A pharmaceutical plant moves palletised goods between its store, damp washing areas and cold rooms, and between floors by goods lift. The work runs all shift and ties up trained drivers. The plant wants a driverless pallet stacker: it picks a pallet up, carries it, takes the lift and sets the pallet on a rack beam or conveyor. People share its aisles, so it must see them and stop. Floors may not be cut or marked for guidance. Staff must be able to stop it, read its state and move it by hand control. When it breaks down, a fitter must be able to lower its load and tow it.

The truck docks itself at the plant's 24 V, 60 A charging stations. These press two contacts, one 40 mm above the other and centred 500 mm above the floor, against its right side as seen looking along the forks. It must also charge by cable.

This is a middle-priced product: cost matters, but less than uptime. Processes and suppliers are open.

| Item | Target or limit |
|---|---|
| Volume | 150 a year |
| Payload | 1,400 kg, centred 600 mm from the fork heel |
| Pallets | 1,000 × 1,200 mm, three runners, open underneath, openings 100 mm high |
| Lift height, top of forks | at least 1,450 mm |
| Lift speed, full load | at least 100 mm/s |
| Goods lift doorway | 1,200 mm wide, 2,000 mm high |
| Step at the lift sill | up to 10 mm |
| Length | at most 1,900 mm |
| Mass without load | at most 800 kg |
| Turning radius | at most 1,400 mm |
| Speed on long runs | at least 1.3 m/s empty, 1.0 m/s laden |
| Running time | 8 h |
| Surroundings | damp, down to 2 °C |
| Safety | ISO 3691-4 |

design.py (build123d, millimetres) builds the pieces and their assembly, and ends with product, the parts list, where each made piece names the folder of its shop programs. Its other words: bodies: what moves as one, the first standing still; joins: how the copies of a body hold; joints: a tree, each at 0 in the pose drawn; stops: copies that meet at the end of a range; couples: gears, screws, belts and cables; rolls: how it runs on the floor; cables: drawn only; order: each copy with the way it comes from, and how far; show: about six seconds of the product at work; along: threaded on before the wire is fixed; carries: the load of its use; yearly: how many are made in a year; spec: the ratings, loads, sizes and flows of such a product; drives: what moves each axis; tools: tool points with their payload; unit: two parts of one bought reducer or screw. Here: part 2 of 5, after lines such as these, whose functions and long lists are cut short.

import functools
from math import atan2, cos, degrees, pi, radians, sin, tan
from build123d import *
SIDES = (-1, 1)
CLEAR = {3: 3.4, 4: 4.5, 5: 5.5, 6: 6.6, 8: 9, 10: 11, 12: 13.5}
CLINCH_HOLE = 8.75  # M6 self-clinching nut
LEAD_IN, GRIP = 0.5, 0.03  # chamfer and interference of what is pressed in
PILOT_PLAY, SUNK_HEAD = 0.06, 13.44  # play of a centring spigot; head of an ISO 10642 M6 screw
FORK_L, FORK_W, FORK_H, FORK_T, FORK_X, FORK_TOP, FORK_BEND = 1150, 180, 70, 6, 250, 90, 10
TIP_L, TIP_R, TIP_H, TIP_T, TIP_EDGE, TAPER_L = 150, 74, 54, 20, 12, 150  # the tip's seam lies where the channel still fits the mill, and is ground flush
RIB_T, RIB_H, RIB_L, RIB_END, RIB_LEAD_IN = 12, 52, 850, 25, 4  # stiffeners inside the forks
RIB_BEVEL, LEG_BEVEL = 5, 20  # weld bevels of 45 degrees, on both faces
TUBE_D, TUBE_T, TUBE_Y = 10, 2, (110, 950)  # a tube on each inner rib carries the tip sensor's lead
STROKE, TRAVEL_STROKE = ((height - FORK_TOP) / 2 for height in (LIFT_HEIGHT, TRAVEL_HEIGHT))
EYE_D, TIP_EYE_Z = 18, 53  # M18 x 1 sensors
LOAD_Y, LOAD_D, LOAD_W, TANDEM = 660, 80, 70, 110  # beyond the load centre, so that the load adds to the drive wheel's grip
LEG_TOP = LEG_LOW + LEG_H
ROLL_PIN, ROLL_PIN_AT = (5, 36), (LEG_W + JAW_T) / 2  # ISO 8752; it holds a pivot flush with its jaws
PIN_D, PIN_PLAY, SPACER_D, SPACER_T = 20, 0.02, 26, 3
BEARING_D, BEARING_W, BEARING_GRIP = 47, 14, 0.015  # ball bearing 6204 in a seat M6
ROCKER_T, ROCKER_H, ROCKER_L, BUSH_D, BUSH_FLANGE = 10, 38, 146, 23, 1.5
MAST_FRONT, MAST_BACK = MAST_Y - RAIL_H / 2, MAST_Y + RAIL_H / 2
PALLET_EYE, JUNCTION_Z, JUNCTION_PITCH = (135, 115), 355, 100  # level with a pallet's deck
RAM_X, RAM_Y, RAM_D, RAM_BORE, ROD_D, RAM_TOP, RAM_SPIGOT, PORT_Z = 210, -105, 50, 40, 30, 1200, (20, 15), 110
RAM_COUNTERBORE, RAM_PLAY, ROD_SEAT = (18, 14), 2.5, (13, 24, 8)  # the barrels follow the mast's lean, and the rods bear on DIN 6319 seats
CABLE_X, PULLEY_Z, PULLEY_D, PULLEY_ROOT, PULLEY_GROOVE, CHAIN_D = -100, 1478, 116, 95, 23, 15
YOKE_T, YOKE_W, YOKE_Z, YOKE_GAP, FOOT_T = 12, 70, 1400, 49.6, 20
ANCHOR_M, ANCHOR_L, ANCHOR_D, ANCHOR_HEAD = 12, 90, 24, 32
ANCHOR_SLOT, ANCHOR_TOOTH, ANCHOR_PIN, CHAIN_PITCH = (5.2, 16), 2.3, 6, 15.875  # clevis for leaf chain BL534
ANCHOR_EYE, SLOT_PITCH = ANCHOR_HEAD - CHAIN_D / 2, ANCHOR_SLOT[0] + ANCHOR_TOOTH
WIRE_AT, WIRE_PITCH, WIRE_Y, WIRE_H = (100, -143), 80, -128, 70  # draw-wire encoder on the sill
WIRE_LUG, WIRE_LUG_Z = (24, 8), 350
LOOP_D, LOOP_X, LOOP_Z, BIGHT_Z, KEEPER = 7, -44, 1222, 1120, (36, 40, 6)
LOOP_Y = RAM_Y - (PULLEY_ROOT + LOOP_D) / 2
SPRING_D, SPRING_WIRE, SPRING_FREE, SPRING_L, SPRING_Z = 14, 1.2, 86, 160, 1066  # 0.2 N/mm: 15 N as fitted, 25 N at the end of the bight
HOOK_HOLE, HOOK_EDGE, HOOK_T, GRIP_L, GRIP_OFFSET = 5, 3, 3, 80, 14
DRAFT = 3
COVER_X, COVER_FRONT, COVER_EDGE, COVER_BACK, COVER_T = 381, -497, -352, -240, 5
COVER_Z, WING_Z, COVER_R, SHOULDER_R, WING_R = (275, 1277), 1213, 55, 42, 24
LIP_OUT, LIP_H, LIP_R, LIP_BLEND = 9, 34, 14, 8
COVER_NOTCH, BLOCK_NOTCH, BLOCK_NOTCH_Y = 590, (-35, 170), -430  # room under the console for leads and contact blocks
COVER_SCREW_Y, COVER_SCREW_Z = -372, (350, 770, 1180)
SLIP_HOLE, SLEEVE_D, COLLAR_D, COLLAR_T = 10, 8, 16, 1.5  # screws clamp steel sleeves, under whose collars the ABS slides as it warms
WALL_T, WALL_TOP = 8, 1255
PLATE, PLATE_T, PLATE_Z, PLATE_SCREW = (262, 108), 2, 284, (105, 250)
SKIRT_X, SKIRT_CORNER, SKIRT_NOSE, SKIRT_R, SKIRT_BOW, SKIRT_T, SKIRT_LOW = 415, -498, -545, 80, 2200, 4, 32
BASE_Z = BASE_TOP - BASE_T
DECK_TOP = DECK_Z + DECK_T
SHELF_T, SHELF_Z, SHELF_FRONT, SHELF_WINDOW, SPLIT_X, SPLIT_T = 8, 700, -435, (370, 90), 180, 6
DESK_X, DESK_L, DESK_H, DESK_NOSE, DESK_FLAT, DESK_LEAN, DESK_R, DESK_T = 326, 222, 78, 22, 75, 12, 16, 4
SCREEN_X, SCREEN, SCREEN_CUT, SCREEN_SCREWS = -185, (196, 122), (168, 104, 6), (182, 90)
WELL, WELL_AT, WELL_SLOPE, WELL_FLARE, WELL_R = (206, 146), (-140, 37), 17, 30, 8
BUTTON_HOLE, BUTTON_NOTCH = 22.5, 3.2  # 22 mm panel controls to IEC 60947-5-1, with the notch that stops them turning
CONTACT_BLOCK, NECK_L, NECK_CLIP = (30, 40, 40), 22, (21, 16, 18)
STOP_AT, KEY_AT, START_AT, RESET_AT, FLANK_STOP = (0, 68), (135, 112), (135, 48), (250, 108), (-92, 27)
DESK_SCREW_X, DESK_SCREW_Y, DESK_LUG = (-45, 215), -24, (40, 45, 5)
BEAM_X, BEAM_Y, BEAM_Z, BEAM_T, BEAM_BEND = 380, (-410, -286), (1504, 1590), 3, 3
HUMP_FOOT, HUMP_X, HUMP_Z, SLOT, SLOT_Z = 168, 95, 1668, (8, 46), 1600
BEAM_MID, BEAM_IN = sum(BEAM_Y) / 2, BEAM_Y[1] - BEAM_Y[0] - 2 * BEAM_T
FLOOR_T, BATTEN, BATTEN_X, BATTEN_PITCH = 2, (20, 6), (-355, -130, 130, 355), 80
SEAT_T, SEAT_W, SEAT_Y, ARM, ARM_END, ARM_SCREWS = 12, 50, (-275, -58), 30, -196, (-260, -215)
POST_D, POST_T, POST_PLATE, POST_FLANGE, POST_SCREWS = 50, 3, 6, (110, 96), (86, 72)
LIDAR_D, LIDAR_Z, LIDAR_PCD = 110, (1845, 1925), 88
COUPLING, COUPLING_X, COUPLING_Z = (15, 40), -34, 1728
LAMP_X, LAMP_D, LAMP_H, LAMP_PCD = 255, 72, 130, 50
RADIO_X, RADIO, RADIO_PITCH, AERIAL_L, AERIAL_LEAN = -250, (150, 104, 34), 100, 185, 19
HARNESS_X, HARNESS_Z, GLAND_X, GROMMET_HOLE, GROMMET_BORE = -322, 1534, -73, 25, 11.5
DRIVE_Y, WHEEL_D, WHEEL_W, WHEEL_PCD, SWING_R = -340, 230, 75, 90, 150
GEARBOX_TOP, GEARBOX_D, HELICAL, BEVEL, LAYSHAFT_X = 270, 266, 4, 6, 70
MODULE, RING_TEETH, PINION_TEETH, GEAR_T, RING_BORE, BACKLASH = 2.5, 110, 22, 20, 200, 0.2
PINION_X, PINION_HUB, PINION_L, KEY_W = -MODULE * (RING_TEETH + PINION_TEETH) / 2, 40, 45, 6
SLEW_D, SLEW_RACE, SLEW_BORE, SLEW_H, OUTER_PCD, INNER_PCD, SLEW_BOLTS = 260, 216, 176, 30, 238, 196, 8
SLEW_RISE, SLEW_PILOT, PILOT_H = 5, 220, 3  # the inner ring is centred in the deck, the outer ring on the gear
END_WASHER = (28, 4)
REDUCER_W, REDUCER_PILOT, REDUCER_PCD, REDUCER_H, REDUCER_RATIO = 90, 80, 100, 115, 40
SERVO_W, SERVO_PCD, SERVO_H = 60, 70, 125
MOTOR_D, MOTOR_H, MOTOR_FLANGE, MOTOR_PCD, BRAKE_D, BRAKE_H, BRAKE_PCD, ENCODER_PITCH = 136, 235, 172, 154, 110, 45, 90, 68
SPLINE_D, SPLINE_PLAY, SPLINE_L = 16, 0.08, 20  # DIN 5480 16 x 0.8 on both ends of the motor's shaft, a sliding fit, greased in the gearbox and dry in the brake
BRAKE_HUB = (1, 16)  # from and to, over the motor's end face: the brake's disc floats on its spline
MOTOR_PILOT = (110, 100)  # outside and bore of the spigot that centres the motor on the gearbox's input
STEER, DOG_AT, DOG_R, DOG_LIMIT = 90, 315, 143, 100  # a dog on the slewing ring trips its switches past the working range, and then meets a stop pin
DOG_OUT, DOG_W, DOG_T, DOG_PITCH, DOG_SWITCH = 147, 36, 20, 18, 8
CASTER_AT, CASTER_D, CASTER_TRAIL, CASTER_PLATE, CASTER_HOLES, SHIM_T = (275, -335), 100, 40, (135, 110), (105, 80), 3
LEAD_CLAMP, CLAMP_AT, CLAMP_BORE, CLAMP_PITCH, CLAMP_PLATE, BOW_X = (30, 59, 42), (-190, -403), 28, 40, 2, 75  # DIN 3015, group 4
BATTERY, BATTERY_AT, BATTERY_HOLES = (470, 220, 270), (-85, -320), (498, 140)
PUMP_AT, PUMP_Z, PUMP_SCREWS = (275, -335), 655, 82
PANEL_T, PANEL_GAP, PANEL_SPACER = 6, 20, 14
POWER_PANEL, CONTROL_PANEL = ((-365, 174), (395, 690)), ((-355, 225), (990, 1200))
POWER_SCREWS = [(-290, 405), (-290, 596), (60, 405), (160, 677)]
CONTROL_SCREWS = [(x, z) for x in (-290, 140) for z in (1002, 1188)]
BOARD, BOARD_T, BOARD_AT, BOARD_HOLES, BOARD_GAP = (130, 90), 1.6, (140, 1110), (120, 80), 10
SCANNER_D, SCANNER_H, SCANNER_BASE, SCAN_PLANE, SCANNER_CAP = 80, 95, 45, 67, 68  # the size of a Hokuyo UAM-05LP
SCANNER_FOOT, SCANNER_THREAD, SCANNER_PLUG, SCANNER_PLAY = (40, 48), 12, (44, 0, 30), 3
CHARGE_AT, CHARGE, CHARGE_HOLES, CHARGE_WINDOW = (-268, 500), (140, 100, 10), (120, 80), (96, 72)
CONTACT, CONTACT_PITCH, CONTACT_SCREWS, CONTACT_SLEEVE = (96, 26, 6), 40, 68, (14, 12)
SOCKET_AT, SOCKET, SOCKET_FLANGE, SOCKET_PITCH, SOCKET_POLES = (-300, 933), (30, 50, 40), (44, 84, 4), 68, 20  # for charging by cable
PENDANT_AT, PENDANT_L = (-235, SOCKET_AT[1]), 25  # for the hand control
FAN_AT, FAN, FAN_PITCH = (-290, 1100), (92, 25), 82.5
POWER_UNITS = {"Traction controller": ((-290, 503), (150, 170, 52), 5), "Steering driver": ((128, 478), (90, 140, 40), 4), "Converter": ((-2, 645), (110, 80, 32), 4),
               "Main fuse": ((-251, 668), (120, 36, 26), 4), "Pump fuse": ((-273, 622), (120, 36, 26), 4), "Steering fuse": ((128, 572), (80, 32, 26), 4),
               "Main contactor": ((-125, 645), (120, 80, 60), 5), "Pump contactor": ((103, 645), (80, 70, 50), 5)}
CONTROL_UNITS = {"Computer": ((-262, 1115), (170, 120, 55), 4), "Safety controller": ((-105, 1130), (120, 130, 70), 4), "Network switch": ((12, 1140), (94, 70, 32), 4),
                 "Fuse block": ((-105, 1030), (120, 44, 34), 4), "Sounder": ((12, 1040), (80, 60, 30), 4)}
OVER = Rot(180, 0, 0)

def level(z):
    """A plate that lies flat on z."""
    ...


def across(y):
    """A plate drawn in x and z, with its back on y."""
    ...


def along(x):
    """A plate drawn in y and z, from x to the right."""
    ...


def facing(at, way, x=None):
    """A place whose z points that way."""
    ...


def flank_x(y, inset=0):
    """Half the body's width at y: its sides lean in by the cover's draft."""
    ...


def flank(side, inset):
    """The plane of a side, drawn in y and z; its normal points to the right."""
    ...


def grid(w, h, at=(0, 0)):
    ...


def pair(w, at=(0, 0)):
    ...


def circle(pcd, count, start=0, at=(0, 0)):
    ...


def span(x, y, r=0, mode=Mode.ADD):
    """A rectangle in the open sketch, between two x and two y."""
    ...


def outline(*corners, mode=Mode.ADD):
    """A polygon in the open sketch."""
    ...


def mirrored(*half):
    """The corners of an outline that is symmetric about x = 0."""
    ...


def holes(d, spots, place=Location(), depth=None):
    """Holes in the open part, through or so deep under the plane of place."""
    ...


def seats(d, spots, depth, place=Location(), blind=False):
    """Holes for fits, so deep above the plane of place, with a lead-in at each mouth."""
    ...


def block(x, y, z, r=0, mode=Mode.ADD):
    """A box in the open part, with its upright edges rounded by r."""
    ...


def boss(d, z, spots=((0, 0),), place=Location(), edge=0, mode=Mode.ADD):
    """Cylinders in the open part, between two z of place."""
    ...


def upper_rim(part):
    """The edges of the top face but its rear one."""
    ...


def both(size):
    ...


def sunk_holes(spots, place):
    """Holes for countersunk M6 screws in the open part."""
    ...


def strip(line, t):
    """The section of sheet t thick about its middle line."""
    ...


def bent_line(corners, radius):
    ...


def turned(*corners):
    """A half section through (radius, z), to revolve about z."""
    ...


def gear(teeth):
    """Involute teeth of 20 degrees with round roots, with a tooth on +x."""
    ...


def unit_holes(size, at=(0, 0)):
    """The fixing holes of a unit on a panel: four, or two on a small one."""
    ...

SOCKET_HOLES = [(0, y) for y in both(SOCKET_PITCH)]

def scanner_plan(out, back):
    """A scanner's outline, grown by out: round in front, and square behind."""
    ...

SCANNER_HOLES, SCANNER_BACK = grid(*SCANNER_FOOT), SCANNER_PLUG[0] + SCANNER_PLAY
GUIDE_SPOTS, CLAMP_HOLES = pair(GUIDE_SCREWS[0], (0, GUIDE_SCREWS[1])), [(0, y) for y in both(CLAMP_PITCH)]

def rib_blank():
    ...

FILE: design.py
def make_fork_rib():
    """Bevelled on both faces where it is welded to the carriage plate. Of the chamfers below, one leads it over the leg and one takes the weld to the fork."""
    with BuildPart() as rib:
        extrude(rib_blank(), amount=RIB_T)
        chamfer(rib.edges().filter_by(Axis.Y).group_by(Axis.X)[0], RIB_BEVEL)
        with BuildSketch(Plane.YZ):
            for face, way in ((0, 1), (RIB_T, -1)):
                outline((0, face), (RIB_LEAD_IN, face), (0, face + way * RIB_LEAD_IN))
        extrude(amount=RIB_L, mode=Mode.SUBTRACT)
    return rib.part


def make_lead_tube():
    """Shields a tip sensor's lead from leg and pallet."""
    with BuildPart() as tube:
        with BuildSketch():
            Circle(TUBE_D / 2)
            Circle(TUBE_D / 2 - TUBE_T, mode=Mode.SUBTRACT)
        extrude(amount=TUBE_Y[1] - TUBE_Y[0])
    return tube.part


def make_tip_plate():
    with BuildPart() as tip:
        with BuildSketch() as blank:
            span(both(FORK_W), (0, TIP_L))
            fillet(blank.vertices().group_by(Axis.Y)[-1], TIP_R)
        extrude(amount=TIP_T)
        fillet(tip.edges().group_by(Axis.Z)[-1].sort_by(Axis.Y)[1:], TIP_EDGE)
    return tip.part


def tip_line():
    x, y = (FORK_W - FORK_T) / 2, TIP_L - FORK_T / 2
    return bent_line([(-x, 0), (-x, y), (x, y), (x, 0)], TIP_R - FORK_T / 2)


def make_tip_band():
    with BuildPart() as band:
        extrude(strip(tip_line(), FORK_T), amount=TIP_H - TIP_T, dir=(0, 0, 1))
        holes(EYE_D, [(0, TIP_EYE_Z - FORK_TOP + TIP_H)], across(TIP_L), FORK_T)
    return band.part


# ---------------------------------------------------------------- steering gears

def make_steering_gear():
    with BuildPart() as ring:
        extrude(gear(RING_TEETH), amount=GEAR_T, dir=(0, 0, 1))
        boss(SLEW_PILOT - PILOT_PLAY, (0, GEAR_T + PILOT_H), edge=LEAD_IN)
        seats(RING_BORE, [(0, 0)], GEAR_T + PILOT_H)
        holes(CLEAR[8], circle(OUTER_PCD, SLEW_BOLTS, 22.5))
    return ring.part


KEY_TO = PIN_D / 2 + 2.8  # DIN 6885 key 6 x 6


def make_steering_pinion():
    with BuildPart() as pinion:
        extrude(gear(PINION_TEETH), amount=GEAR_T, dir=(0, 0, 1))
        boss(PINION_HUB, (0, PINION_L))
        seats(PIN_D, [(0, 0)], PINION_L)
        block((0, KEY_TO), both(KEY_W), (0, PINION_L), mode=Mode.SUBTRACT)
    return pinion.part


def make_pinion_washer():
    """Holds the pinion up against the shoulder of its shaft."""
    with BuildPart() as washer:
        with BuildSketch():
            Circle(END_WASHER[0] / 2)
        extrude(amount=END_WASHER[1])
        holes(CLEAR[6], [(0, 0)])
    return washer.part


def make_stop_dog():
    """Reaches out from the slewing ring under the steering switches; drawn about the steering axis."""
    with BuildPart() as dog:
        with BuildSketch():
            span((0, DOG_OUT), both(DOG_W))
            Circle(SLEW_D / 2, mode=Mode.SUBTRACT)
        extrude(amount=DOG_T)
        sunk_holes(pair(DOG_PITCH, (0, DOG_T / 2)), along(DOG_OUT))
    return dog.part


# ---------------------------------------------------------------- head

def beam_corners(inset):
    """The beam's outline from one lower corner over the top to the other."""
    shift = inset * tan(atan2(HUMP_Z - BEAM_Z[1], HUMP_FOOT - HUMP_X) / 2)
    low, top, hump = 0, BEAM_Z[1] - BEAM_Z[0] - inset, HUMP_Z - BEAM_Z[0] - inset
    return mirrored((inset - BEAM_X, low), (inset - BEAM_X, top), (shift - HUMP_FOOT, top), (shift - HUMP_X, hump))


def beam_line():
    return bent_line(beam_corners(BEAM_T / 2), BEAM_BEND + BEAM_T / 2)


def beam_blank():
    line = bent_line(beam_corners(0), [BEAM_BEND + BEAM_T * (k not in (1, 4)) for k in range(6)])
    with BuildSketch() as blank:
        add(Face(Wire([*line.edges(), Edge.make_line(line @ 1, line @ 0)])))
    return blank.sketch


def make_beam_front():
    with BuildPart() as plate:
        extrude(beam_blank(), amount=BEAM_T, dir=(0, 0, 1))
        with BuildSketch():
            with Locations((0, SLOT_Z - BEAM_Z[0])):
                SlotOverall(SLOT[1], SLOT[0], rotation=90)
        extrude(amount=BEAM_T, mode=Mode.SUBTRACT)
    return plate.part


def make_beam_back():
    with BuildPart() as plate:
        extrude(beam_blank(), amount=BEAM_T, dir=(0, 0, 1))
        holes(GROMMET_HOLE, [(HARNESS_X, HARNESS_Z - BEAM_Z[0])])
    return plate.part


def make_beam_top():
    """Folded over the hump; z runs from the back plate to the front plate."""
    top, hump = facing((0, BEAM_Z[1] - BEAM_Z[0], BEAM_IN / 2), (0, 1, 0)), facing((0, HUMP_Z - BEAM_Z[0], BEAM_IN / 2), (0, 1, 0))
    with BuildPart() as sheet:
        extrude(strip(beam_line(), BEAM_T), amount=BEAM_IN, dir=(0, 0, 1))
        holes(CLINCH_HOLE, grid(*POST_SCREWS), hump, BEAM_T)
        holes(GROMMET_HOLE, [(GLAND_X, 0)], hump, BEAM_T)
        holes(CLEAR[4], circle(LAMP_PCD, 4, 45, (LAMP_X, 0)) + pair(RADIO_PITCH, (RADIO_X, 0)), top, BEAM_T)
        holes(12, [(LAMP_X, 0)], top, BEAM_T)
    return sheet.part


def make_beam_batten():
    with BuildPart() as batten:
        with BuildSketch():
            Rectangle(BATTEN[0], BEAM_IN)
        extrude(amount=BATTEN[1])
        holes(5, [(0, s * BATTEN_PITCH / 2) for s in SIDES])
    return batten.part


def make_beam_floor():
    """Closes the beam from below"""
    with BuildPart() as floor:
        with BuildSketch():
            RectangleRounded(2 * (BEAM_X - BEAM_T - 1), BEAM_IN - 2, 3)
        extrude(amount=FLOOR_T)
        holes(CLEAR[5], [(x, s * BATTEN_PITCH / 2) for x in BATTEN_X for s in SIDES])
    return floor.part


def make_beam_arm():
    with BuildPart() as arm:
        with BuildSketch(Plane.XZ):
            Rectangle(ARM, ARM)
        extrude(amount=BEAM_Y[1] - ARM_END)
        holes(CLEAR[8], [(0, y - BEAM_Y[1]) for y in ARM_SCREWS])
    return arm.part


POST_L = LIDAR_Z[0] - HUMP_Z - 2 * POST_PLATE


def make_post():
    with BuildPart() as post:
        with BuildSketch():
            Circle(POST_D / 2)
            Circle(POST_D / 2 - POST_T, mode=Mode.SUBTRACT)
        extrude(amount=POST_L)
    return post.part


def make_post_flange():
    with BuildPart() as flange:
        with BuildSketch():
            RectangleRounded(*POST_FLANGE, 10)
        extrude(amount=POST_PLATE)
        holes(CLEAR[6], grid(*POST_SCREWS))
        holes(20, [(0, 0)])  # vent
    return flange.part


def make_lidar_seat():
    with BuildPart() as seat:
        with BuildSketch():
            Circle(LIDAR_D / 2)
        extrude(amount=POST_PLATE)
        holes(CLEAR[5], circle(LIDAR_PCD, 3, 90))
    return seat.part


# ---------------------------------------------------------------- covers

TOP_FRAME = Pos(0, COVER_BACK, COVER_Z[1]) * Rot(DRAFT, 0, 0)
RUN_OUT = 30  # the moulds reach so far past the trimmed edges


def cover_plan(inset):
    front, back = COVER_FRONT + inset, COVER_BACK + RUN_OUT
    with BuildSketch(Plane.XY.offset(COVER_Z[0] - RUN_OUT)) as plan:
        outline(*mirrored((flank_x(front, inset), front), (flank_x(back, inset), back)))
        fillet(plan.vertices().group_by(Axis.Y)[0], COVER_R - inset)
    return plan.sketch


@functools.cache
def cover_body(inset):
    """The solid inside the cover's skin, so far under it."""
    with BuildPart() as lip:
        extrude(cover_plan(inset - LIP_OUT), amount=RUN_OUT + LIP_H - inset)
        fillet(upper_rim(lip), LIP_R - inset)
    with BuildPart() as shell:
        extrude(cover_plan(inset), amount=COVER_Z[1])
        split(bisect_by=Plane(TOP_FRAME).offset(-inset), keep=Keep.BOTTOM)
        fillet(upper_rim(shell), SHOULDER_R - inset)
        add(lip.part)
        fillet(shell.edges().filter_by_position(Axis.Z, COVER_Z[0], COVER_Z[0] + LIP_H).group_by(Axis.Z)[-1], LIP_BLEND + inset)
    return shell.part


def make_cover():
    """One formed sheet: front, sides, shoulder and lower lip."""
    with BuildPart() as cover:
        add(cover_body(0))
        add(cover_body(COVER_T), mode=Mode.SUBTRACT)
        block(both(2 * SKIRT_X), (SKIRT_NOSE, COVER_BACK), (COVER_Z[0], 2 * COVER_Z[1]), mode=Mode.INTERSECT)
        with BuildSketch(Plane.YZ):
            span((COVER_EDGE, 0), (0, WING_Z), WING_R)
        extrude(amount=SKIRT_X, both=True, mode=Mode.SUBTRACT)
        for x, y in ((both(COVER_NOTCH), COVER_EDGE), (BLOCK_NOTCH, BLOCK_NOTCH_Y)):
            block(x, (y, 0), (WING_Z, 2 * COVER_Z[1]), mode=Mode.SUBTRACT)
        for s in SIDES:
            holes(SLIP_HOLE, [(COVER_SCREW_Y, z) for z in COVER_SCREW_Z], flank(s, 0), 2 * COVER_T)
    return cover.part


DESK_SLOPE = degrees(atan2(DESK_H - DESK_NOSE, DESK_L - DESK_FLAT))
DESK_FACE = Pos(0, -DESK_L, DESK_NOSE) * Rot(DESK_SLOPE, 0, 0)
WELL_FLOOR = Pos(SCREEN_X, *WELL_AT) * Rot(WELL_SLOPE, 0, 0)

def desk_flank(side):
    return Pos(side * DESK_X, 0, 0) * Rot(0, -side * DESK_LEAN, 0) * facing((0, *FLANK_STOP), (side, 0, 0))


@functools.cache
def console_body(inset):
    """The solid inside the console's skin, so far under it."""
    front = Pos(0, -DESK_L, 0) * Rot(90 - DESK_LEAN, 0, 0)
    with BuildPart() as well:
        with BuildSketch(Plane(WELL_FLOOR).offset(-inset)):
            grow = 2 * inset * tan(radians(45 - WELL_FLARE / 2))
            span(both(WELL[0] + grow), (-DESK_L, (WELL[1] + grow) / 2))
        extrude(amount=DESK_H, taper=-WELL_FLARE)
        fillet([e for e in well.edges() if e.length < WELL[1]], SCREEN_CUT[2] + inset)
    with BuildPart() as desk:
        block(both(2 * COVER_X), (-2 * DESK_L, RUN_OUT), (-RUN_OUT, DESK_H - inset))
        for face in (front, DESK_FACE, desk_flank(-1), desk_flank(1)):
            split(bisect_by=Plane(face).offset(-inset), keep=Keep.BOTTOM)
        fillet([e for e in desk.edges() if e.center().Z > 1 - RUN_OUT and e.center().Y < RUN_OUT - 1], DESK_R - inset)
        skin = desk.part.shell()
        add(well.part, mode=Mode.SUBTRACT)
        fillet([e for e in desk.edges() if max(body.distance_to(e @ 0.5) for body in (skin, well.part)) < 0.001], WELL_R - inset)
    return desk.part


def control_seats():
    """Main stop, key, start, reset, and a stop on each flank."""
    return [DESK_FACE * Pos(*at) for at in (STOP_AT, KEY_AT, START_AT, RESET_AT)] + [desk_flank(s) * Rot(0, 0, 90 * s) for s in SIDES]


def make_console():
    with BuildPart() as console:
        add(console_body(0))
        add(console_body(DESK_T), mode=Mode.SUBTRACT)
        block(both(2 * COVER_X), (-2 * DESK_L, 0), (0, DESK_H), mode=Mode.INTERSECT)
        with BuildSketch(Plane(WELL_FLOOR)):
            RectangleRounded(*SCREEN_CUT)
        extrude(amount=2 * DESK_T, both=True, mode=Mode.SUBTRACT)
        holes(CLEAR[4], grid(*SCREEN_SCREWS), WELL_FLOOR, 2 * DESK_T)
        for seat in control_seats():
            holes(BUTTON_HOLE, [(0, 0)], seat, 2 * DESK_T)
            holes(BUTTON_NOTCH, [(0, BUTTON_HOLE / 2)], seat, 2 * DESK_T)
        holes(SLIP_HOLE, [(x, DESK_SCREW_Y) for x in DESK_SCREW_X], level(DESK_H), 2 * DESK_T)
    return console.part


def make_number_plate():
    with BuildPart() as plate:
        with BuildSketch():
            RectangleRounded(*PLATE, 8)
        extrude(amount=PLATE_T)
        holes(CLEAR[6], pair(2 * PLATE_SCREW[0], (0, PLATE_SCREW[1] - PLATE_Z)))
    return plate.part


# ---------------------------------------------------------------- electrical hardware

def panel(extent, screws, units, standoffs=()):
    with BuildPart() as plate:
        with BuildSketch():
            span(*extent, 8)
        extrude(amount=PANEL_T)
        holes(CLEAR[6], screws)
        for at, size, m in units.values():
            holes(m, unit_holes(size, at))
        if standoffs:
            holes(3, standoffs)
    return plate.part


def make_power_panel():
    return panel(POWER_PANEL, POWER_SCREWS, POWER_UNITS)


def make_control_panel():
    return panel(CONTROL_PANEL, CONTROL_SCREWS, CONTROL_UNITS, grid(*BOARD_HOLES, BOARD_AT))


def make_panel_spacer():
    with BuildPart() as spacer:
        with BuildSketch():
            Circle(PANEL_SPACER / 2)
        extrude(amount=PANEL_GAP)
        holes(CLEAR[6], [(0, 0)])
    return spacer.part


def make_interface_board():
    with BuildPart() as board:
        with BuildSketch():
            Rectangle(*BOARD)
        extrude(amount=BOARD_T)
        holes(3.2, grid(*BOARD_HOLES))
    return board.part


CONTACT_SPOTS, TERMINALS = grid(CONTACT_SCREWS, CONTACT_PITCH), [(0, y) for y in both(CONTACT_PITCH)]


def make_charge_block():
    with BuildPart() as insulator:
        with BuildSketch():
            RectangleRounded(*CHARGE[:2], 12)
        extrude(amount=CHARGE[2])
        holes(CLEAR[5], grid(*CHARGE_HOLES))
        holes(CLEAR[6], CONTACT_SPOTS)
        holes(CONTACT_SLEEVE[0] + 0.5, TERMINALS)
    return insulator.part


def make_charge_contact():
    with BuildPart() as bar:
        with BuildSketch():
            SlotOverall(*CONTACT[:2])
        extrude(amount=CONTACT[2])
        sunk_holes([(0, 0), *pair(CONTACT_SCREWS)], level(CONTACT[2]))
    return bar.part


def make_contact_sleeve():
    """Carries the current from a bar to its lug. It stands out of the insulator, so that the terminal screw clamps only metal."""
    with BuildPart() as sleeve:
        with BuildSketch():
            Circle(CONTACT_SLEEVE[0] / 2)
        extrude(amount=CONTACT_SLEEVE[1])
        holes(CLEAR[6], [(0, 0)])
    return sleeve.part


# ---------------------------------------------------------------- standard parts

HEADS = {"ISO4762": {3: (5.5, 3), 4: (7, 4), 5: (8.5, 5), 6: (10, 6), 8: (13, 8), 10: (16, 10), 12: (18, 12)}, "ISO7380": {5: (9.5, 2.75), 4: (7.6, 2.2), 6: (10.5, 3.3)}, "ISO10642": {6: (SUNK_HEAD, 3.72)}}
KEYS = {"ISO4762": {3: 2.5, 4: 3, 5: 4, 6: 5, 8: 6, 10: 8, 12: 10}, "ISO7380": {4: 2.5, 5: 3, 6: 4}, "ISO10642": {6: 4}, "ISO4026": {5: 2.5}}


def make_bolt(m, length, flats=13, height=5.3):
    with BuildPart() as bolt:
        add(make_nut(1, flats, height))
        boss(m, (-length, height), edge=LEAD_IN)
    return bolt.part


@functools.cache
def make_screw(norm, m, length):
    if norm == "ISO4017":
        return make_bolt(m, length)
    d, k = HEADS.get(norm, {}).get(m, (m, 0))
    head = {"ISO4762": [(m / 2, 0), (d / 2, 0), (d / 2, 0.9 * k), (d / 2 - 0.1 * k, k), (0, k)],
            "ISO7380": [(m / 2, 0), (d / 2, 0), (d / 2, 0.15 * k), (0.45 * d, 0.42 * k), (0.35 * d, 0.75 * k), (0.23 * d, k), (0, k)],
            "ISO10642": [(m / 2, -k), (d / 2, 0), (0, 0)], "ISO4026": [(m / 2, 0), (0, 0)]}[norm]
    with BuildPart() as screw:
        revolve(turned((0, -length), (m / 2 - 0.5, -length), (m / 2, 0.5 - length), *head), Axis.Z)
        with BuildSketch(Plane.XY.offset(head[-1][1])):
            RegularPolygon(KEYS[norm][m] / 2, 6, major_radius=False)
        extrude(amount=-0.4 * m, mode=Mode.SUBTRACT)
    return screw.part


def make_nut(m, flats, height):
    with BuildPart() as nut:
        with BuildSketch():
            RegularPolygon(flats / 2, 6, major_radius=False)
        extrude(amount=height)
        holes(m, [(0, 0)])
    return nut.part


def make_ring(bore, outside, width):
    with BuildPart() as ring:
        revolve(turned((bore / 2, 0), (outside / 2, 0), (outside / 2, width), (bore / 2, width)), Axis.Z)
    return ring.part


def make_circlip(bore, outside, t, gap=5):
    with BuildPart() as clip:
        add(make_ring(bore, outside, t))
        block((0, outside), both(gap), (0, t), mode=Mode.SUBTRACT)
    return clip.part


def make_dowel(d, length):
    with BuildPart() as dowel:
        boss(d, (0, length), edge=d / 10)
    return dowel.part


def make_roll_pin():
    d, length = ROLL_PIN
    with BuildPart() as pin:
        boss(d, both(length), edge=LEAD_IN)
        holes(d - 2, [(0, 0)])
        block((0, d), both(0.6), both(length), mode=Mode.SUBTRACT)
    return pin.part


def make_sleeve(length):
    with BuildPart() as sleeve:
        boss(SLEEVE_D, (-length, 0))
        boss(COLLAR_D, (0, COLLAR_T))
        holes(5.3, [(0, 0)])
    return sleeve.part


def make_clinch_nut():
    with BuildPart() as nut:
        boss(11, (0, 4))
        boss(CLINCH_HOLE, (-0.9, 0))
        holes(6, [(0, 0)])
    return nut.part


def make_standoff():
    with BuildPart() as standoff:
        add(make_nut(3, 5.5, BOARD_GAP))
        boss(3, (-PANEL_T, 3))
    return standoff.part


def make_grommet(hole=GROMMET_HOLE, way=GROMMET_BORE):
    r, lip, bore = hole / 2, hole / 2 + 2.5, way / 2
    with BuildPart() as grommet:
        revolve(turned((bore, 2), (lip, 2), (lip, 0), (r, 0), (r, -BEAM_T), (r + 1, -BEAM_T), (r, -BEAM_T - 2), (bore, -BEAM_T - 2)), Axis.Z)
    return grommet.part


def make_lead_clamp():
    """Two halves, a rubber insert and a cover plate, drawn as one from the face that is screwed on"""
    w, length, h = LEAD_CLAMP
    with BuildPart() as clamp:
        block(both(w), both(length), (0, h + CLAMP_PLATE), 6)
        holes(CLAMP_BORE, [(0, h / 2)], along(0))
        holes(CLEAR[6], CLAMP_HOLES)
    return clamp.part


HOOK_R = (SPRING_D - SPRING_WIRE) / 2
HOOK_SAG = SPRING_D / 2 - SPRING_WIRE - ((SPRING_D / 2 - SPRING_WIRE) ** 2 - (HOOK_T / 2) ** 2) ** 0.5


def make_tension_spring():
    """Its loops are crossed, and bear on z = 0 and at its fitted length. The coils are drawn as a tube"""
    eye = HOOK_R - SPRING_WIRE / 2 - HOOK_SAG
    with BuildPart() as spring:
        for z, turn in ((eye, Rot(90, 0, 0)), (SPRING_L - eye, Rot(0, 90, 0))):
            add(Pos(0, 0, z) * turn * Solid.make_torus(HOOK_R, SPRING_WIRE / 2))
        boss(SPRING_D, (eye + HOOK_R, SPRING_L - eye - HOOK_R))
        boss(SPRING_D - 2 * SPRING_WIRE, (eye + HOOK_R + SPRING_WIRE, SPRING_L - eye - HOOK_R - SPRING_WIRE), mode=Mode.SUBTRACT)
        block((0, SPRING_D), both(1), (eye + HOOK_R + SPRING_WIRE, SPRING_L - eye - HOOK_R - SPRING_WIRE), mode=Mode.SUBTRACT)
    return spring.part


def make_spring_post():
    """Screwed into the bulkhead once the mast is in."""
    reach, edge = LOOP_Y - MAST_FRONT, HOOK_HOLE / 2 + HOOK_EDGE
    with BuildPart() as post:
        add(make_bolt(8, WALL_T))
        block(both(HOOK_T), both(2 * edge), (0, reach))
        boss(2 * edge, both(HOOK_T), [(0, reach)], along(0))
        holes(HOOK_HOLE, [(0, reach)], along(0))
    return post.part


def make_cable_grip():
    """A wire stocking on the cable, drawn as a sleeve, with its eye beside it"""
    edge = HOOK_HOLE / 2 + HOOK_EDGE
    with BuildPart() as grip:
        with BuildSketch(Plane.XZ):
            outline((-GRIP_OFFSET - edge, -edge), (edge - GRIP_OFFSET, -edge), (0, 3 * edge), (-LOOP_D / 2, 4 * edge), (-GRIP_OFFSET - edge, edge))
        extrude(amount=HOOK_T / 2, both=True)
        boss(LOOP_D + 2, (edge, edge + GRIP_L))
        holes(LOOP_D, [(0, 0)])
        holes(HOOK_HOLE, [(-GRIP_OFFSET, 0)], across(0))
    return grip.part


LUG_SHEET, LUG_END, WASHER, SPRING_WASHER = 1.5, (20, 0, 28), (6.4, 12, 1.6), (6.4, 14, 1.5)


def make_cable_lug():
    """An angled ring lug; its barrel points along the stud."""
    with BuildPart() as lug:
        block((-6, LUG_END[0] + 4), both(12), (0, LUG_SHEET), 3)
        boss(8, (0, LUG_END[2]), [LUG_END[:2]])
        holes(6.4, [(0, 0)])
    return lug.part


def make_gland():
    with BuildPart() as gland:
        add(make_nut(8, 19, 3.5))
        boss(16, (-8, 0))
        boss(15.2, (3.5, 6))
        boss(21.2, (5.5, 25), edge=2)
        holes(8, [(0, 0)])
    return gland.part


# ---------------------------------------------------------------- bought running gear

def make_bush():
    with BuildPart() as bush:
        add(make_ring(PIN_D + 0.02, BUSH_D + GRIP, ROCKER_T))
        boss(30, (ROCKER_T, ROCKER_T + BUSH_FLANGE))
        holes(PIN_D + 0.02, [(0, 0)])
    return bush.part


def make_load_roller():
    with BuildPart() as roller:
        boss(LOAD_D, both(LOAD_W), edge=2)
        holes(40, [(0, 0)])
        for turn in (Location(), OVER):
            seats(BEARING_D - BEARING_GRIP, [(0, 0)], BEARING_W, turn * level(-LOAD_W / 2), blind=True)
    return roller.part


def race(bore, width, grown=0):
    """A bearing's inner ring with its balls, drawn as one bead"""
    with BuildPart() as ring:
        boss(1.5 * bore + grown, (0, width))
        with Locations((0, 0, width / 2)):
            Torus(0.75 * bore + 1, bore / 8 + grown / 2)
    return ring.part


def make_inner_ring(bore, width):
    with BuildPart() as ring:
        add(race(bore, width))
        holes(bore, [(0, 0)])
    return ring.part


def make_outer_ring(bore, outside, width):
    with BuildPart() as ring:
        boss(outside, (0, width), edge=outside / 50)
        add(race(bore, width, 0.1), mode=Mode.SUBTRACT)
    return ring.part


CASTER_TOP = BASE_Z - SHIM_T


def make_caster_plate():
    with BuildPart() as plate:
        block(both(CASTER_PLATE[0]), both(CASTER_PLATE[1]), (CASTER_TOP - 6, CASTER_TOP), 10)
        boss(20, (128, CASTER_TOP))
        boss(30, (124, 128))
        holes(CLEAR[10], grid(*CASTER_HOLES))
    return plate.part


def make_caster_fork():
    """Two springs press on its trailing arms, so that the drive wheel keeps its grip on sills. Arms and springs are one with the fork"""
    axle, heel = CASTER_D / 2, CASTER_TRAIL + 30
    with BuildPart() as fork:
        boss(84, (128.05, CASTER_TOP - 6.05))
        for s in SIDES:
            with BuildSketch(Plane.YZ.offset(s * 29.5)):
                outline((-26, 132), (-26, axle - 4), (CASTER_TRAIL, axle - 14), (heel + 10, axle - 8), (heel + 10, axle + 14), (0, axle + 18), (4, 118), (heel + 10, 118), (heel + 10, 126), (26, 132))
            extrude(amount=2.5, both=True)
            boss(20, (axle + 10, 122), [(s * 37, heel)])
        boss(15, both(70), [(CASTER_TRAIL, axle)], along(0))
        holes(20.1, [(0, 0)], level(CASTER_TOP), 30)
    return fork.part


def make_caster_wheel():
    with BuildPart() as wheel:
        boss(CASTER_D, both(48), edge=4)
        for s in SIDES:
            holes(CASTER_D - 30, [(0, 0)], level(s * 24), 12)
        boss(36, both(53.8))
        holes(15.06, [(0, 0)])
    return wheel.part


# ---------------------------------------------------------------- bought drive and steering units

AXLE = along(0) * Pos(0, WHEEL_D / 2)
MOTOR_Z, HELICAL_Z, HUB_X = GEARBOX_TOP + 4, (240, 250), 20
BRAKE_Z = MOTOR_Z + 12 + MOTOR_H
SLEW_Z, SERVO_Z = GEARBOX_TOP + GEAR_T, DECK_TOP + REDUCER_H
MOTOR_BOLTS, BRAKE_BOLTS = circle(MOTOR_PCD, 4, 45), circle(BRAKE_PCD, 3, 90)
PHASES = [(x, -76) for x in (-14, 0, 14)]


def make_gearbox():
    """Helical stage in the head, bevel stage in the drum beside the wheel; its wheels are drawn without teeth"""
    with BuildPart() as case:
        boss(GEARBOX_D, (WHEEL_D + 5, GEARBOX_TOP))
        boss(RING_BORE - PILOT_PLAY, (GEARBOX_TOP - 2, MOTOR_Z), edge=LEAD_IN)
        boss(170, (44, 116), place=AXLE, edge=6)
        boss(90, (36, 50), place=AXLE)
        block((44, 110), both(104), (WHEEL_D / 2, WHEEL_D + 6), 12)
        boss(14, (110, 121), [(0, -50), (0, 10)], AXLE)  # oil plugs
        boss(150, (52, 102), place=AXLE, mode=Mode.SUBTRACT)
        boss(45.1, (30, 110), place=AXLE, mode=Mode.SUBTRACT)
        for d, at in ((114, LAYSHAFT_X), (32, 0)):
            boss(d, (HELICAL_Z[0] - 0.1, HELICAL_Z[1] + 0.1), [(at, 0)], mode=Mode.SUBTRACT)
        boss(28.1, (180, 245), [(LAYSHAFT_X, 0)], mode=Mode.SUBTRACT)
        boss(24.1, (245, MOTOR_Z), mode=Mode.SUBTRACT)
        seats(MOTOR_PILOT[0], [(0, 0)], PILOT_H + 1, level(MOTOR_Z) * OVER, blind=True)
        holes(8, circle(OUTER_PCD, SLEW_BOLTS, 22.5), level(GEARBOX_TOP), 17)
        holes(6, MOTOR_BOLTS, level(MOTOR_Z), 16)
    return case.part


def spline(d, z, mode=Mode.ADD):
    """A splined shaft end, drawn with one flat"""
    add(Solid.make_cylinder(d / 2, z[1] - z[0], Plane.XY.offset(z[0])) - Solid.make_box(d, d, z[1] - z[0], Plane((d / 2 - 1.5, -d / 2, z[0]))), mode=mode)


def face_on(part, z):
    """The flat face of a part at that height."""
    return part.faces().filter_by(Plane.XY).filter_by_position(Axis.Z, z - 0.01, z + 0.01)[0]


def make_gearbox_input():
    with BuildPart() as pinion:
        boss(2 * LAYSHAFT_X / (HELICAL + 1) - 0.2, HELICAL_Z)
        boss(24, (HELICAL_Z[1], MOTOR_Z - 1))
        spline(SPLINE_D, (MOTOR_Z - SPLINE_L - 1, MOTOR_Z), Mode.SUBTRACT)
        chamfer(face_on(pinion, MOTOR_Z - 1).inner_wires().edges(), LEAD_IN)
    return pinion.part


def make_gearbox_layshaft():
    with BuildPart() as shaft:
        boss(2 * LAYSHAFT_X * HELICAL / (HELICAL + 1) - 0.2, HELICAL_Z)
        revolve(turned((0, 160), (9, 160), (14, 182), (14, HELICAL_Z[0]), (0, HELICAL_Z[0])), Axis.Z)
    return shaft.part


def make_gearbox_output():
    with BuildPart() as shaft:
        boss(50, (HUB_X - 10, HUB_X + 2), edge=LEAD_IN)
        boss(120, (HUB_X, 35.9))
        boss(45, (35, 109.9))
        boss(138, (LAYSHAFT_X + 14.3, 101.9))
        holes(12, circle(WHEEL_PCD, 5, 90))
    return shaft.part


def make_drive_wheel():
    with BuildPart() as wheel:
        boss(WHEEL_D, both(WHEEL_W), edge=4)
        boss(170, (-WHEEL_W, HUB_X - 12), mode=Mode.SUBTRACT)
        boss(170, (HUB_X, WHEEL_W), mode=Mode.SUBTRACT)
        seats(50.05, [(0, 0)], 12, level(HUB_X - 12))
        holes(CLEAR[12], circle(WHEEL_PCD, 5, 90))
    return wheel.part


def make_traction_motor():
    top = BRAKE_Z - MOTOR_Z
    with BuildPart() as motor:
        boss(MOTOR_FLANGE, (0, 12))
        boss(MOTOR_PILOT[0] - PILOT_PLAY / 2, (-PILOT_H, 2), edge=LEAD_IN)
        boss(MOTOR_PILOT[1], (-PILOT_H, 0), mode=Mode.SUBTRACT)
        boss(MOTOR_D - 8, (12, top))
        for z in range(30, top - 10, 16):
            boss(MOTOR_D, (z, z + 8))
        block(both(48), (-83, -60), (top - 50, top - 5), 3)
        boss(76, (30, top - 25), mode=Mode.SUBTRACT)
        holes(20.1, [(0, 0)])
        holes(CLEAR[6], MOTOR_BOLTS, level(0), 13)
        holes(5, BRAKE_BOLTS, level(top), 14)
    return motor.part


def make_traction_rotor():
    top = BRAKE_Z - MOTOR_Z
    with BuildPart() as rotor:
        spline(SPLINE_D - SPLINE_PLAY, (-SPLINE_L, 0))
        boss(20, (0, top))
        boss(75, (30.1, top - 25.1))
        spline(SPLINE_D - SPLINE_PLAY, (top, top + BRAKE_HUB[1]))
        for end in (-SPLINE_L, top + BRAKE_HUB[1]):
            chamfer(face_on(rotor, end).edges(), LEAD_IN)
        boss(8, (top, top + BRAKE_H + 20))
    return rotor.part


def make_brake():
    """Two captive screws on top draw the armature back, so that a dead truck can be towed."""
    with BuildPart() as brake:
        boss(BRAKE_D, (0, BRAKE_H), edge=2)
        add([Pos(*p, BRAKE_H + 3) * make_bolt(5, 5, 8, 3.5) for p in circle(BRAKE_PCD, 2, 60)])
        boss(78, (4, 13), mode=Mode.SUBTRACT)
        holes(28.1, [(0, 0)])
        holes(CLEAR[5], BRAKE_BOLTS)
        holes(3, pair(ENCODER_PITCH), level(BRAKE_H), 9)
    return brake.part


def make_brake_disc():
    with BuildPart() as disc:
        boss(76, (4.1, 12.9))
        boss(28, BRAKE_HUB)
        spline(SPLINE_D, BRAKE_HUB, Mode.SUBTRACT)
        chamfer(face_on(disc, BRAKE_HUB[0]).inner_wires().edges(), LEAD_IN)
    return disc.part


def make_encoder():
    with BuildPart() as encoder:
        block(both(ENCODER_PITCH + 8), both(14), (0, 2), 4)
        boss(56, (0, 30), edge=1)
        holes(8.1, [(0, 0)], level(0), 22)
        holes(CLEAR[3], pair(ENCODER_PITCH))
    return encoder.part


SLEW_TOP, DOG_SEAT = SLEW_H + SLEW_RISE + PILOT_H, Rot(0, 0, DOG_AT) * along(SLEW_D / 2) * Pos(0, SLEW_H / 2)


def slew_core(grown=0):
    with BuildPart() as ring:
        boss(SLEW_RACE - PILOT_PLAY + grown, (0 if grown else SLEW_RISE, SLEW_TOP), edge=0 if grown else LEAD_IN)
        with Locations((0, 0, SLEW_H / 2 + 2)):
            Torus(SLEW_RACE / 2 - 1, 4 + grown / 2)
    return ring.part


def make_slew_inner():
    with BuildPart() as ring:
        add(slew_core())
        holes(SLEW_BORE, [(0, 0)])
        holes(8, circle(INNER_PCD, SLEW_BOLTS, 22.5), level(SLEW_TOP), 22)
    return ring.part


def make_slew_outer():
    with BuildPart() as ring:
        boss(SLEW_D, (0, SLEW_H), edge=LEAD_IN)
        add(slew_core(0.1), mode=Mode.SUBTRACT)
        holes(CLEAR[8], circle(OUTER_PCD, SLEW_BOLTS, 22.5))
        holes(14, circle(OUTER_PCD, SLEW_BOLTS, 22.5), level(SLEW_H), 9)
        seats(SLEW_PILOT, [(0, 0)], PILOT_H + 1, blind=True)
        holes(6, pair(DOG_PITCH), DOG_SEAT, 15)
    return ring.part


def make_reducer():
    with BuildPart() as case:
        block(both(REDUCER_W), both(REDUCER_W), (0, 12), 6)
        boss(REDUCER_PILOT - PILOT_PLAY / 2, (-4, 2), edge=LEAD_IN)
        boss(84, (12, REDUCER_H - 25))
        block(both(SERVO_W), both(SERVO_W), (REDUCER_H - 25, REDUCER_H), 4)
        boss(66, (20, 70), mode=Mode.SUBTRACT)
        holes(24.1, [(0, 0)])
        holes(CLEAR[6], circle(REDUCER_PCD, 4, 45), level(0), 13)
        holes(5, circle(SERVO_PCD, 4, 45), level(REDUCER_H), 13)
    return case.part


SHAFT_END = GEARBOX_TOP + 2 - DECK_TOP


def make_reducer_output():
    with BuildPart() as shaft:
        boss(PIN_D - 0.02, (SHAFT_END, 0), edge=LEAD_IN)
        boss(24, (GEARBOX_TOP + PINION_L - DECK_TOP, 21))
        boss(65.8, (20.1, 55))
        block((0, KEY_TO - 0.3), both(KEY_W - 0.02), (SHAFT_END + 3, SHAFT_END + 39))
        holes(6, [(0, 0)], level(SHAFT_END) * OVER, 16)
    return shaft.part


def make_reducer_input():
    with BuildPart() as sun:
        boss(40, (55.2, 69.9))
        boss(24, (60, REDUCER_H - 1))
        spline(14, (REDUCER_H - 27, REDUCER_H), Mode.SUBTRACT)
    return sun.part


SERVO_PLUGS = [(0, -SERVO_W / 2 - 12, z) for z in (60, 105)]


def make_servo():
    with BuildPart() as servo:
        block(both(SERVO_W), both(SERVO_W), (0, SERVO_H), 4)
        boss(16, (8, SERVO_H), circle(SERVO_PCD + 4, 4, 45), mode=Mode.SUBTRACT)
        for _, y, z in SERVO_PLUGS:
            block(both(20), (y, 0), (z - 9, z + 9))
        boss(34, (15, 90), mode=Mode.SUBTRACT)
        holes(14.1, [(0, 0)], level(0), 100)
        holes(CLEAR[5], circle(SERVO_PCD, 4, 45))
    return servo.part


def make_servo_rotor():
    with BuildPart() as rotor:
        spline(14, (-26, 0))
        boss(14, (0, 99))
        boss(33, (15.1, 89.9))
    return rotor.part


# ---------------------------------------------------------------- bought hydraulics

PISTON_H, GLAND_H, PORT_OUT = 40, 40, 38
PISTON_Z = RAM_TOP - GLAND_H - STROKE - PISTON_H
ROD_TOP = YOKE_Z - FOOT_T - ROD_SEAT[2]


def make_ram_barrel():
    """The piston meets the gland and a spacer at the ends of its stroke."""
    with BuildPart() as barrel:
        boss(RAM_D, (LEG_TOP, RAM_TOP), edge=1)
        boss(RAM_SPIGOT[0] - 0.2, (LEG_TOP - RAM_SPIGOT[1], LEG_TOP + 2), edge=LEAD_IN)
        boss(20, (0, PORT_OUT), [(0, PORT_Z)], across(0))
        boss(RAM_BORE, (PISTON_Z, RAM_TOP - GLAND_H), mode=Mode.SUBTRACT)
        boss(ROD_D + 0.1, (PORT_Z - 8, RAM_TOP), mode=Mode.SUBTRACT)
        boss(8, (0, PORT_OUT), [(0, PORT_Z)], across(0), mode=Mode.SUBTRACT)  # G1/4
        holes(10, [(0, 0)], level(LEG_TOP - RAM_SPIGOT[1]), 22)
    return barrel.part


def make_ram_rod():
    with BuildPart() as rod:
        boss(RAM_BORE - 0.1, (PISTON_Z, PISTON_Z + PISTON_H))
        boss(ROD_D, (PISTON_Z, ROD_TOP), edge=1)
        holes(12, [(0, 0)], level(ROD_TOP), 26)
    return rod.part


def make_rod_seat():
    """A spherical washer in its conical seat, drawn as one"""
    bore, rim, h = ROD_SEAT[0] / 2, ROD_SEAT[1] / 2, ROD_SEAT[2]
    with BuildPart() as seat:
        revolve(turned((bore, 0), (rim, 0), (rim, h - 3), (rim - 2, h - 3), (rim, h - 1), (rim, h), (bore, h)), Axis.Z)
    return seat.part


LINK_TOP = ANCHOR_EYE + 2 * CHAIN_PITCH + CHAIN_D / 2


def make_chain_end():
    """The last two links of a leaf chain; its inner plates lie in an anchor's slots."""
    with BuildPart() as link:
        for k, plates, t in ((0.5, both(SLOT_PITCH), 4.9), (1.5, (-SLOT_PITCH, 0, SLOT_PITCH), 2.4)):
            for x in plates:
                with BuildSketch(Plane.YZ.offset(x)):
                    with Locations((0, ANCHOR_EYE + k * CHAIN_PITCH)):
                        SlotOverall(CHAIN_PITCH + CHAIN_D, CHAIN_D, rotation=90)
                extrude(amount=t / 2, both=True)
        boss(ANCHOR_PIN, both(20), [(0, ANCHOR_EYE + k * CHAIN_PITCH) for k in (1, 2)], along(0))
        holes(ANCHOR_PIN, [(0, ANCHOR_EYE)], along(0), ANCHOR_D)
    return link.part


def make_chain_pin():
    """Headed, with a groove for an E-clip; drawn from under its head."""
    r, clip = ANCHOR_PIN / 2 - 0.03, -ANCHOR_D - 0.2
    with BuildPart() as pin:
        revolve(turned((0, 2), (4.5, 2), (4.5, 0), (r, 0), (r, clip), (2.5, clip), (2.5, clip - 0.75), (r, clip - 0.75), (r, clip - 2.3), (r - 0.5, clip - 2.8), (0, clip - 2.8)), Axis.Z)
    return pin.part


PUMP_FACE = SPLIT_X + SPLIT_T - PUMP_AT[0]
OUTLETS = [(RAM_X - PUMP_AT[0] + x, 78) for x in (0, 24)]
PUMP_STUDS = [(x, -72, 110) for x in (-20, 20)]
VALVE_X, VALVE_D = 38, 34


def make_pump_pack():
    """Motor above, valve block in the middle, tank below"""
    with BuildPart() as pack:
        block((PUMP_FACE, 65), both(120), both(60), 4)
        boss(150, (-300, -30), edge=10)
        boss(115, (30, 225), edge=5)
        boss(24, (70, 92), [(0, -55)], across(0), 2)  # filler
        boss(VALVE_D, (55, 105), pair(2 * VALVE_X), across(0), 2)  # shut-off valve and lowering valve, in series
        boss(16, (100, 120), [(-VALVE_X, 0)], across(0), 1)  # the shut-off valve's position switch
        boss(10, (55, 80), place=across(0))  # lowering by hand: a sprung knob that passes both valves, through a throttle
        boss(24, (75, 90), place=across(0), edge=2)
        boss(18, (55, 80), [(-73, 0)], across(0), 2)  # relief valve
        block((OUTLETS[0][0] - 12, OUTLETS[1][0] + 12), (55, 90), (-14, 14))
        boss(17, (-30, 0), OUTLETS)
        boss(14, (45, 72), [(x, z) for x, _, z in PUMP_STUDS], across(0))
        holes(10, pair(PUMP_SCREWS), along(PUMP_FACE), 20)
    return pack.part


# ---------------------------------------------------------------- bought electrics

PLUG_H = 8

# Terminals and keyed plugs on the front of each unit: across, up, size
PLUGS = {
    "Traction controller": {"U": (44, 62, 16), "V": (22, 62, 16), "W": (0, 62, 16), "plus": (-40, 27, 16), "minus": (35, -5, 16), "encoder": (44, 35, 12), "key": (11, 27, 10),
                            "can": (-40, -50, 12), "return": (44, -27, 12), "link": (44, -41, 12), "key out": (44, -55, 12), "STO": (44, -69, 12)},
    "Steering driver": {"supply": (15, 50, 12), "encoder": (-15, 56, 12), "motor": (-15, 37, 16), "angle": (15, 22, 12), "STO": (15, 8, 12), "return": (-15, -2, 12), "can": (-15, -16, 12), "key": (-15, -30, 12)},
    "Steering fuse": {"in": (-15, 0, 14), "out": (15, 0, 14)},
    "Converter": {"in": (-20, 22, 12), "out": (30, 24, 12), "return": (12, 31, 12)},
    "Main fuse": {"in": (-32, 0, 18), "out": (32, 0, 18), "tap": (4, 6, 10), "key": (-12, -6, 10)},
    "Pump fuse": {"in": (-32, 0, 18), "out": (32, 0, 18)},
    "Main contactor": {"in": (-30, 20, 16), "out": (0, 20, 16), "steer": (14, -2, 12), "pump in": (-30, -23, 16), "pump out": (32, -23, 16), "mirror": (34, 32, 10), "coil": (34, 16, 10)},
    "Pump contactor": {"in": (-14, 0, 16), "out": (14, 0, 16), "coil": (14, -22, 10)},
    "Computer": {"supply": (-55, -40, 12), "can": (-35, -40, 12), "battery": (-15, -40, 12), "board": (5, -22, 12), "net": (40, 10, 14), "screen": (20, 40, 14)},
    "Safety controller": {**{f"in{k}": (-36 + 12 * k, 56, 9) for k in (0, 2, 3, 4, 5)},
                          **{name: (-36 + 12 * k, 45 - 7 * k, 9) for k, name in enumerate(("traction STO", "steering STO", "angle", "speed"))},
                          **{name: (-36 + 8 * k, 3 - 7 * k, 9) for k, name in enumerate(("brake", "coil", "mirror", "field0", "field1", "field2", "field3", "height"))},
                          "shut-off": (-24, 17, 9), "pendant": (12, 10, 9), "net": (36, 10, 13), "enable": (36, -39, 9), "supply": (-36, -50, 9)},
    "Network switch": {"computer": (-20, 6, 13), "safety": (-20, -10, 13), "lidar": (-20, 20, 13), "radio": (-2, 20, 13), "supply": (16, -22, 10)},
    "Fuse block": {"in": (-36, 0, 10), **{f"out{k}": (-20 + 14 * k, 0, 10) for k in range(4)}},
    "Sounder": {"lead": (18, -20, 8)}}
# Sockets along the upper and the lower edge of the interface board
BOARD_PLUGS = {**{name: (-48 + 15 * k, 37) for k, name in enumerate(("supply", "enable", "valve", "pump", "lamp", "sounder", "fan"))},
               **{name: (x, -37) for name, x in zip(("can", "forks", "limit0", "limit1", "limit2", "down", "up"), (-48, -31, -13, 2, 17, 32, 47))}}


def make_unit(name):
    """A controller or switchgear on its mounting flange"""
    _, (w, h, depth), m = (POWER_UNITS | CONTROL_UNITS)[name]
    with BuildPart() as unit:
        block(both(w), both(h), (0, 3), 4)
        block(both(w - 28), both(h - 2), (3, depth), 3)
        if w >= 140:
            for x in range(w // 2 - 20, 50, -7):
                block((x - 1, x + 1), both(h - 12), (depth, depth + 5))
        for u, v, d in PLUGS[name].values():
            boss(d, (depth, depth + PLUG_H), [(u, v)])
        holes(CLEAR[m], unit_holes((w, h)))
    return unit.part


BATTERY_POSTS = {"plus": (-198, 50), "pump plus": (-220, 50), "minus": (-170, 50), "can": (-110, 200), "pump minus": (170, 57), "charge plus": (200, 110), "charge minus": (170, 130),
                 "control minus": (215, 30), "key": (145, 200), "cable plus": (205, 215), "cable minus": (178, 235)}


def make_battery():
    """Steel case with feet and two handles, and its management board inside"""
    w, d, h = BATTERY
    with BuildPart() as pack:
        block(both(w), both(d), (0, h - 10), 8)
        block(both(w + 4), both(d + 4), (h - 24, h - 6), 10)
        block(both(BATTERY_HOLES[0] + 24), both(BATTERY_HOLES[1] + 40), (0, 4), 6)
        for x, _ in pair(w - 80):
            block((x - 6, x + 6), both(120), (h - 6, h + 35))
            block((x - 6, x + 6), both(100), (h - 6, h + 25), mode=Mode.SUBTRACT)
        boss(20, (0, PLUG_H), BATTERY_POSTS.values(), across(-d / 2))
        holes(CLEAR[8], grid(*BATTERY_HOLES))
    return pack.part


def make_scanner():
    """It looks along -x, and 135 degrees to each side."""
    r, cap = SCANNER_CAP / 2, SCANNER_H - 8
    with BuildPart() as scanner:
        extrude(scanner_plan(0, SCANNER_D / 2), amount=SCANNER_BASE, dir=(0, 0, 1))
        revolve(turned((0, SCANNER_BASE), (r + 1, SCANNER_BASE), (r - 3, cap), (r, cap), (r, SCANNER_H), (0, SCANNER_H)), Axis.Z)
        boss(14, (SCANNER_D / 2, SCANNER_PLUG[0]), [SCANNER_PLUG[1:]], along(0))
        holes(5, SCANNER_HOLES, OVER, SCANNER_THREAD)
    return scanner.part


def make_charge_socket():
    w, h, deep = SOCKET
    with BuildPart() as socket:
        block(both(SOCKET_FLANGE[0]), both(SOCKET_FLANGE[1]), (0, SOCKET_FLANGE[2]), 6)
        block(both(w), both(h), (-deep, 0), 3)
        block(both(w + 6), both(h + 4), (SOCKET_FLANGE[2], 14), 5)  # cap
        holes(CLEAR[5], SOCKET_HOLES)
    return socket.part


def make_pendant_socket():
    with BuildPart() as socket:
        boss(22, (-PENDANT_L, 2), edge=LEAD_IN)
        boss(30, (0, 3))
        boss(26, (2, 14), edge=1)  # cap
    return socket.part


def make_coupling():
    """Plug and socket in the lidar's lead, beside the post."""
    d, length = COUPLING
    with BuildPart() as coupling:
        boss(d - 4, (0, length), edge=1.5)
        boss(d, (length / 4, 3 * length / 4), edge=1)
        holes(5, [(0, 0)])
    return coupling.part


def make_barrel_sensor(d, length):
    """A threaded sensor; it looks along -z from its face at z = 0."""
    with BuildPart() as sensor:
        boss(d, (0, length - 6), edge=LEAD_IN)
        boss(d - 4, (length - 7, length))
    return sensor.part


def make_draw_wire():
    with BuildPart() as encoder:
        block(both(WIRE_PITCH + 14), both(30), (0, 4), 4)
        block(both(60), both(52), (0, 58), 6)
        boss(12, (58, WIRE_H), [(0, WIRE_Y - WIRE_AT[1])])
        holes(CLEAR[4], pair(WIRE_PITCH))
    return encoder.part


def make_wire_eye():
    with BuildPart() as eye:
        boss(6, (-WIRE_LUG[1], 0))
        add(make_nut(1, 10, 6))
        boss(5, (5, 16))
    return eye.part


def make_junction_box():
    with BuildPart() as box:
        block(both(JUNCTION_PITCH + 14), both(30), (0, 3), 4)
        block(both(JUNCTION_PITCH - 16), both(64), (0, 44), 5)
        holes(CLEAR[5], pair(JUNCTION_PITCH))
    return box.part


def make_fan():
    with BuildPart() as fan:
        block(both(FAN[0]), both(FAN[0]), (0, FAN[1]), 6)
        holes(FAN[0] - 5, [(0, 0)])
        boss(36, (2, FAN[1]))
        for k in range(7):
            add(Rot(0, 0, 360 * k / 7) * Pos(29, 0, 11) * Rot(35, 0, 0) * Solid.make_box(26, 20, 1.2, Plane((-13, -10, -0.6))))
        block(both(FAN[0]), both(4), (FAN[1] - 3, FAN[1]))
        holes(4, grid(FAN_PITCH, FAN_PITCH))
    return fan.part


def make_lidar():
    r, h = LIDAR_D / 2, LIDAR_Z[1] - LIDAR_Z[0]
    with BuildPart() as lidar:
        revolve(turned((0, 0), (r, 0), (r, 18), (r - 1.5, 19), (r - 1.5, h - 15), (r, h - 14), (r, h - 3), (r - 3, h), (0, h)), Axis.Z)
        boss(13, (-r - 10, -r + 5), [(0, 9)], along(0))
        holes(5, circle(LIDAR_PCD, 3, 90), level(0), 9)
    return lidar.part


def make_lamp():
    with BuildPart() as lamp:
        boss(LAMP_D, (0, 30))
        boss(LAMP_D - 4, (30, LAMP_H))
        fillet(lamp.edges().sort_by(Axis.Z)[-1], 10)
        holes(4, circle(LAMP_PCD, 4, 45), level(0), 10)
    return lamp.part


def make_radio():
    """Its two aerials lean outward from the left end."""
    w, d, h = RADIO
    with BuildPart() as radio:
        block(both(w), both(d), (10, 10 + h), 18)
        fillet(radio.faces().sort_by(Axis.Z)[-1].edges(), 8)
        boss(24, (0, 10), pair(RADIO_PITCH))
        for y in (-16, 16):
            with BuildSketch(Plane(Pos(14 - w / 2, y, 22) * Rot(0, -AERIAL_LEAN, 0) * Rot(90, 0, 0))):
                outline((-9, 0), (9, 0), (7, AERIAL_L - 30), (2, AERIAL_L - 8), (-5, AERIAL_L - 8), (-9, AERIAL_L - 40))
            extrude(amount=5, both=True)
        holes(4, pair(RADIO_PITCH), level(0), 10)
    return radio.part


SCREEN_DEEP = 18


def make_screen_bezel():
    with BuildPart() as bezel:
        block(both(SCREEN[0]), both(SCREEN[1]), (0, 8), 6)
        block(both(SCREEN_CUT[0] - 2), both(SCREEN_CUT[1] - 2), (-SCREEN_DEEP, 0), 6)
        block(both(SCREEN[0] - 28), both(SCREEN[1] - 22), (6, 8), mode=Mode.SUBTRACT)
        holes(4, grid(*SCREEN_SCREWS), level(0), 6.5)
    return bezel.part


def make_screen_glass():
    with BuildPart() as glass:
        block(both(SCREEN[0] - 28), both(SCREEN[1] - 22), (6, 7.5))
    return glass.part


def make_contact_block():
    """Clips into the groove of a control's neck, behind its nut"""
    (w, h, deep), (root, near, far) = CONTACT_BLOCK, NECK_CLIP
    with BuildPart() as contacts:
        block(both(w), both(h), (-deep, -12), 3)
        for d, z in ((22.2, (-near - 0.1, 0)), (root + 0.2, (-far, -near)), (22.2, (-NECK_L, 0.1 - far))):
            boss(d, z, mode=Mode.SUBTRACT)
    return contacts.part
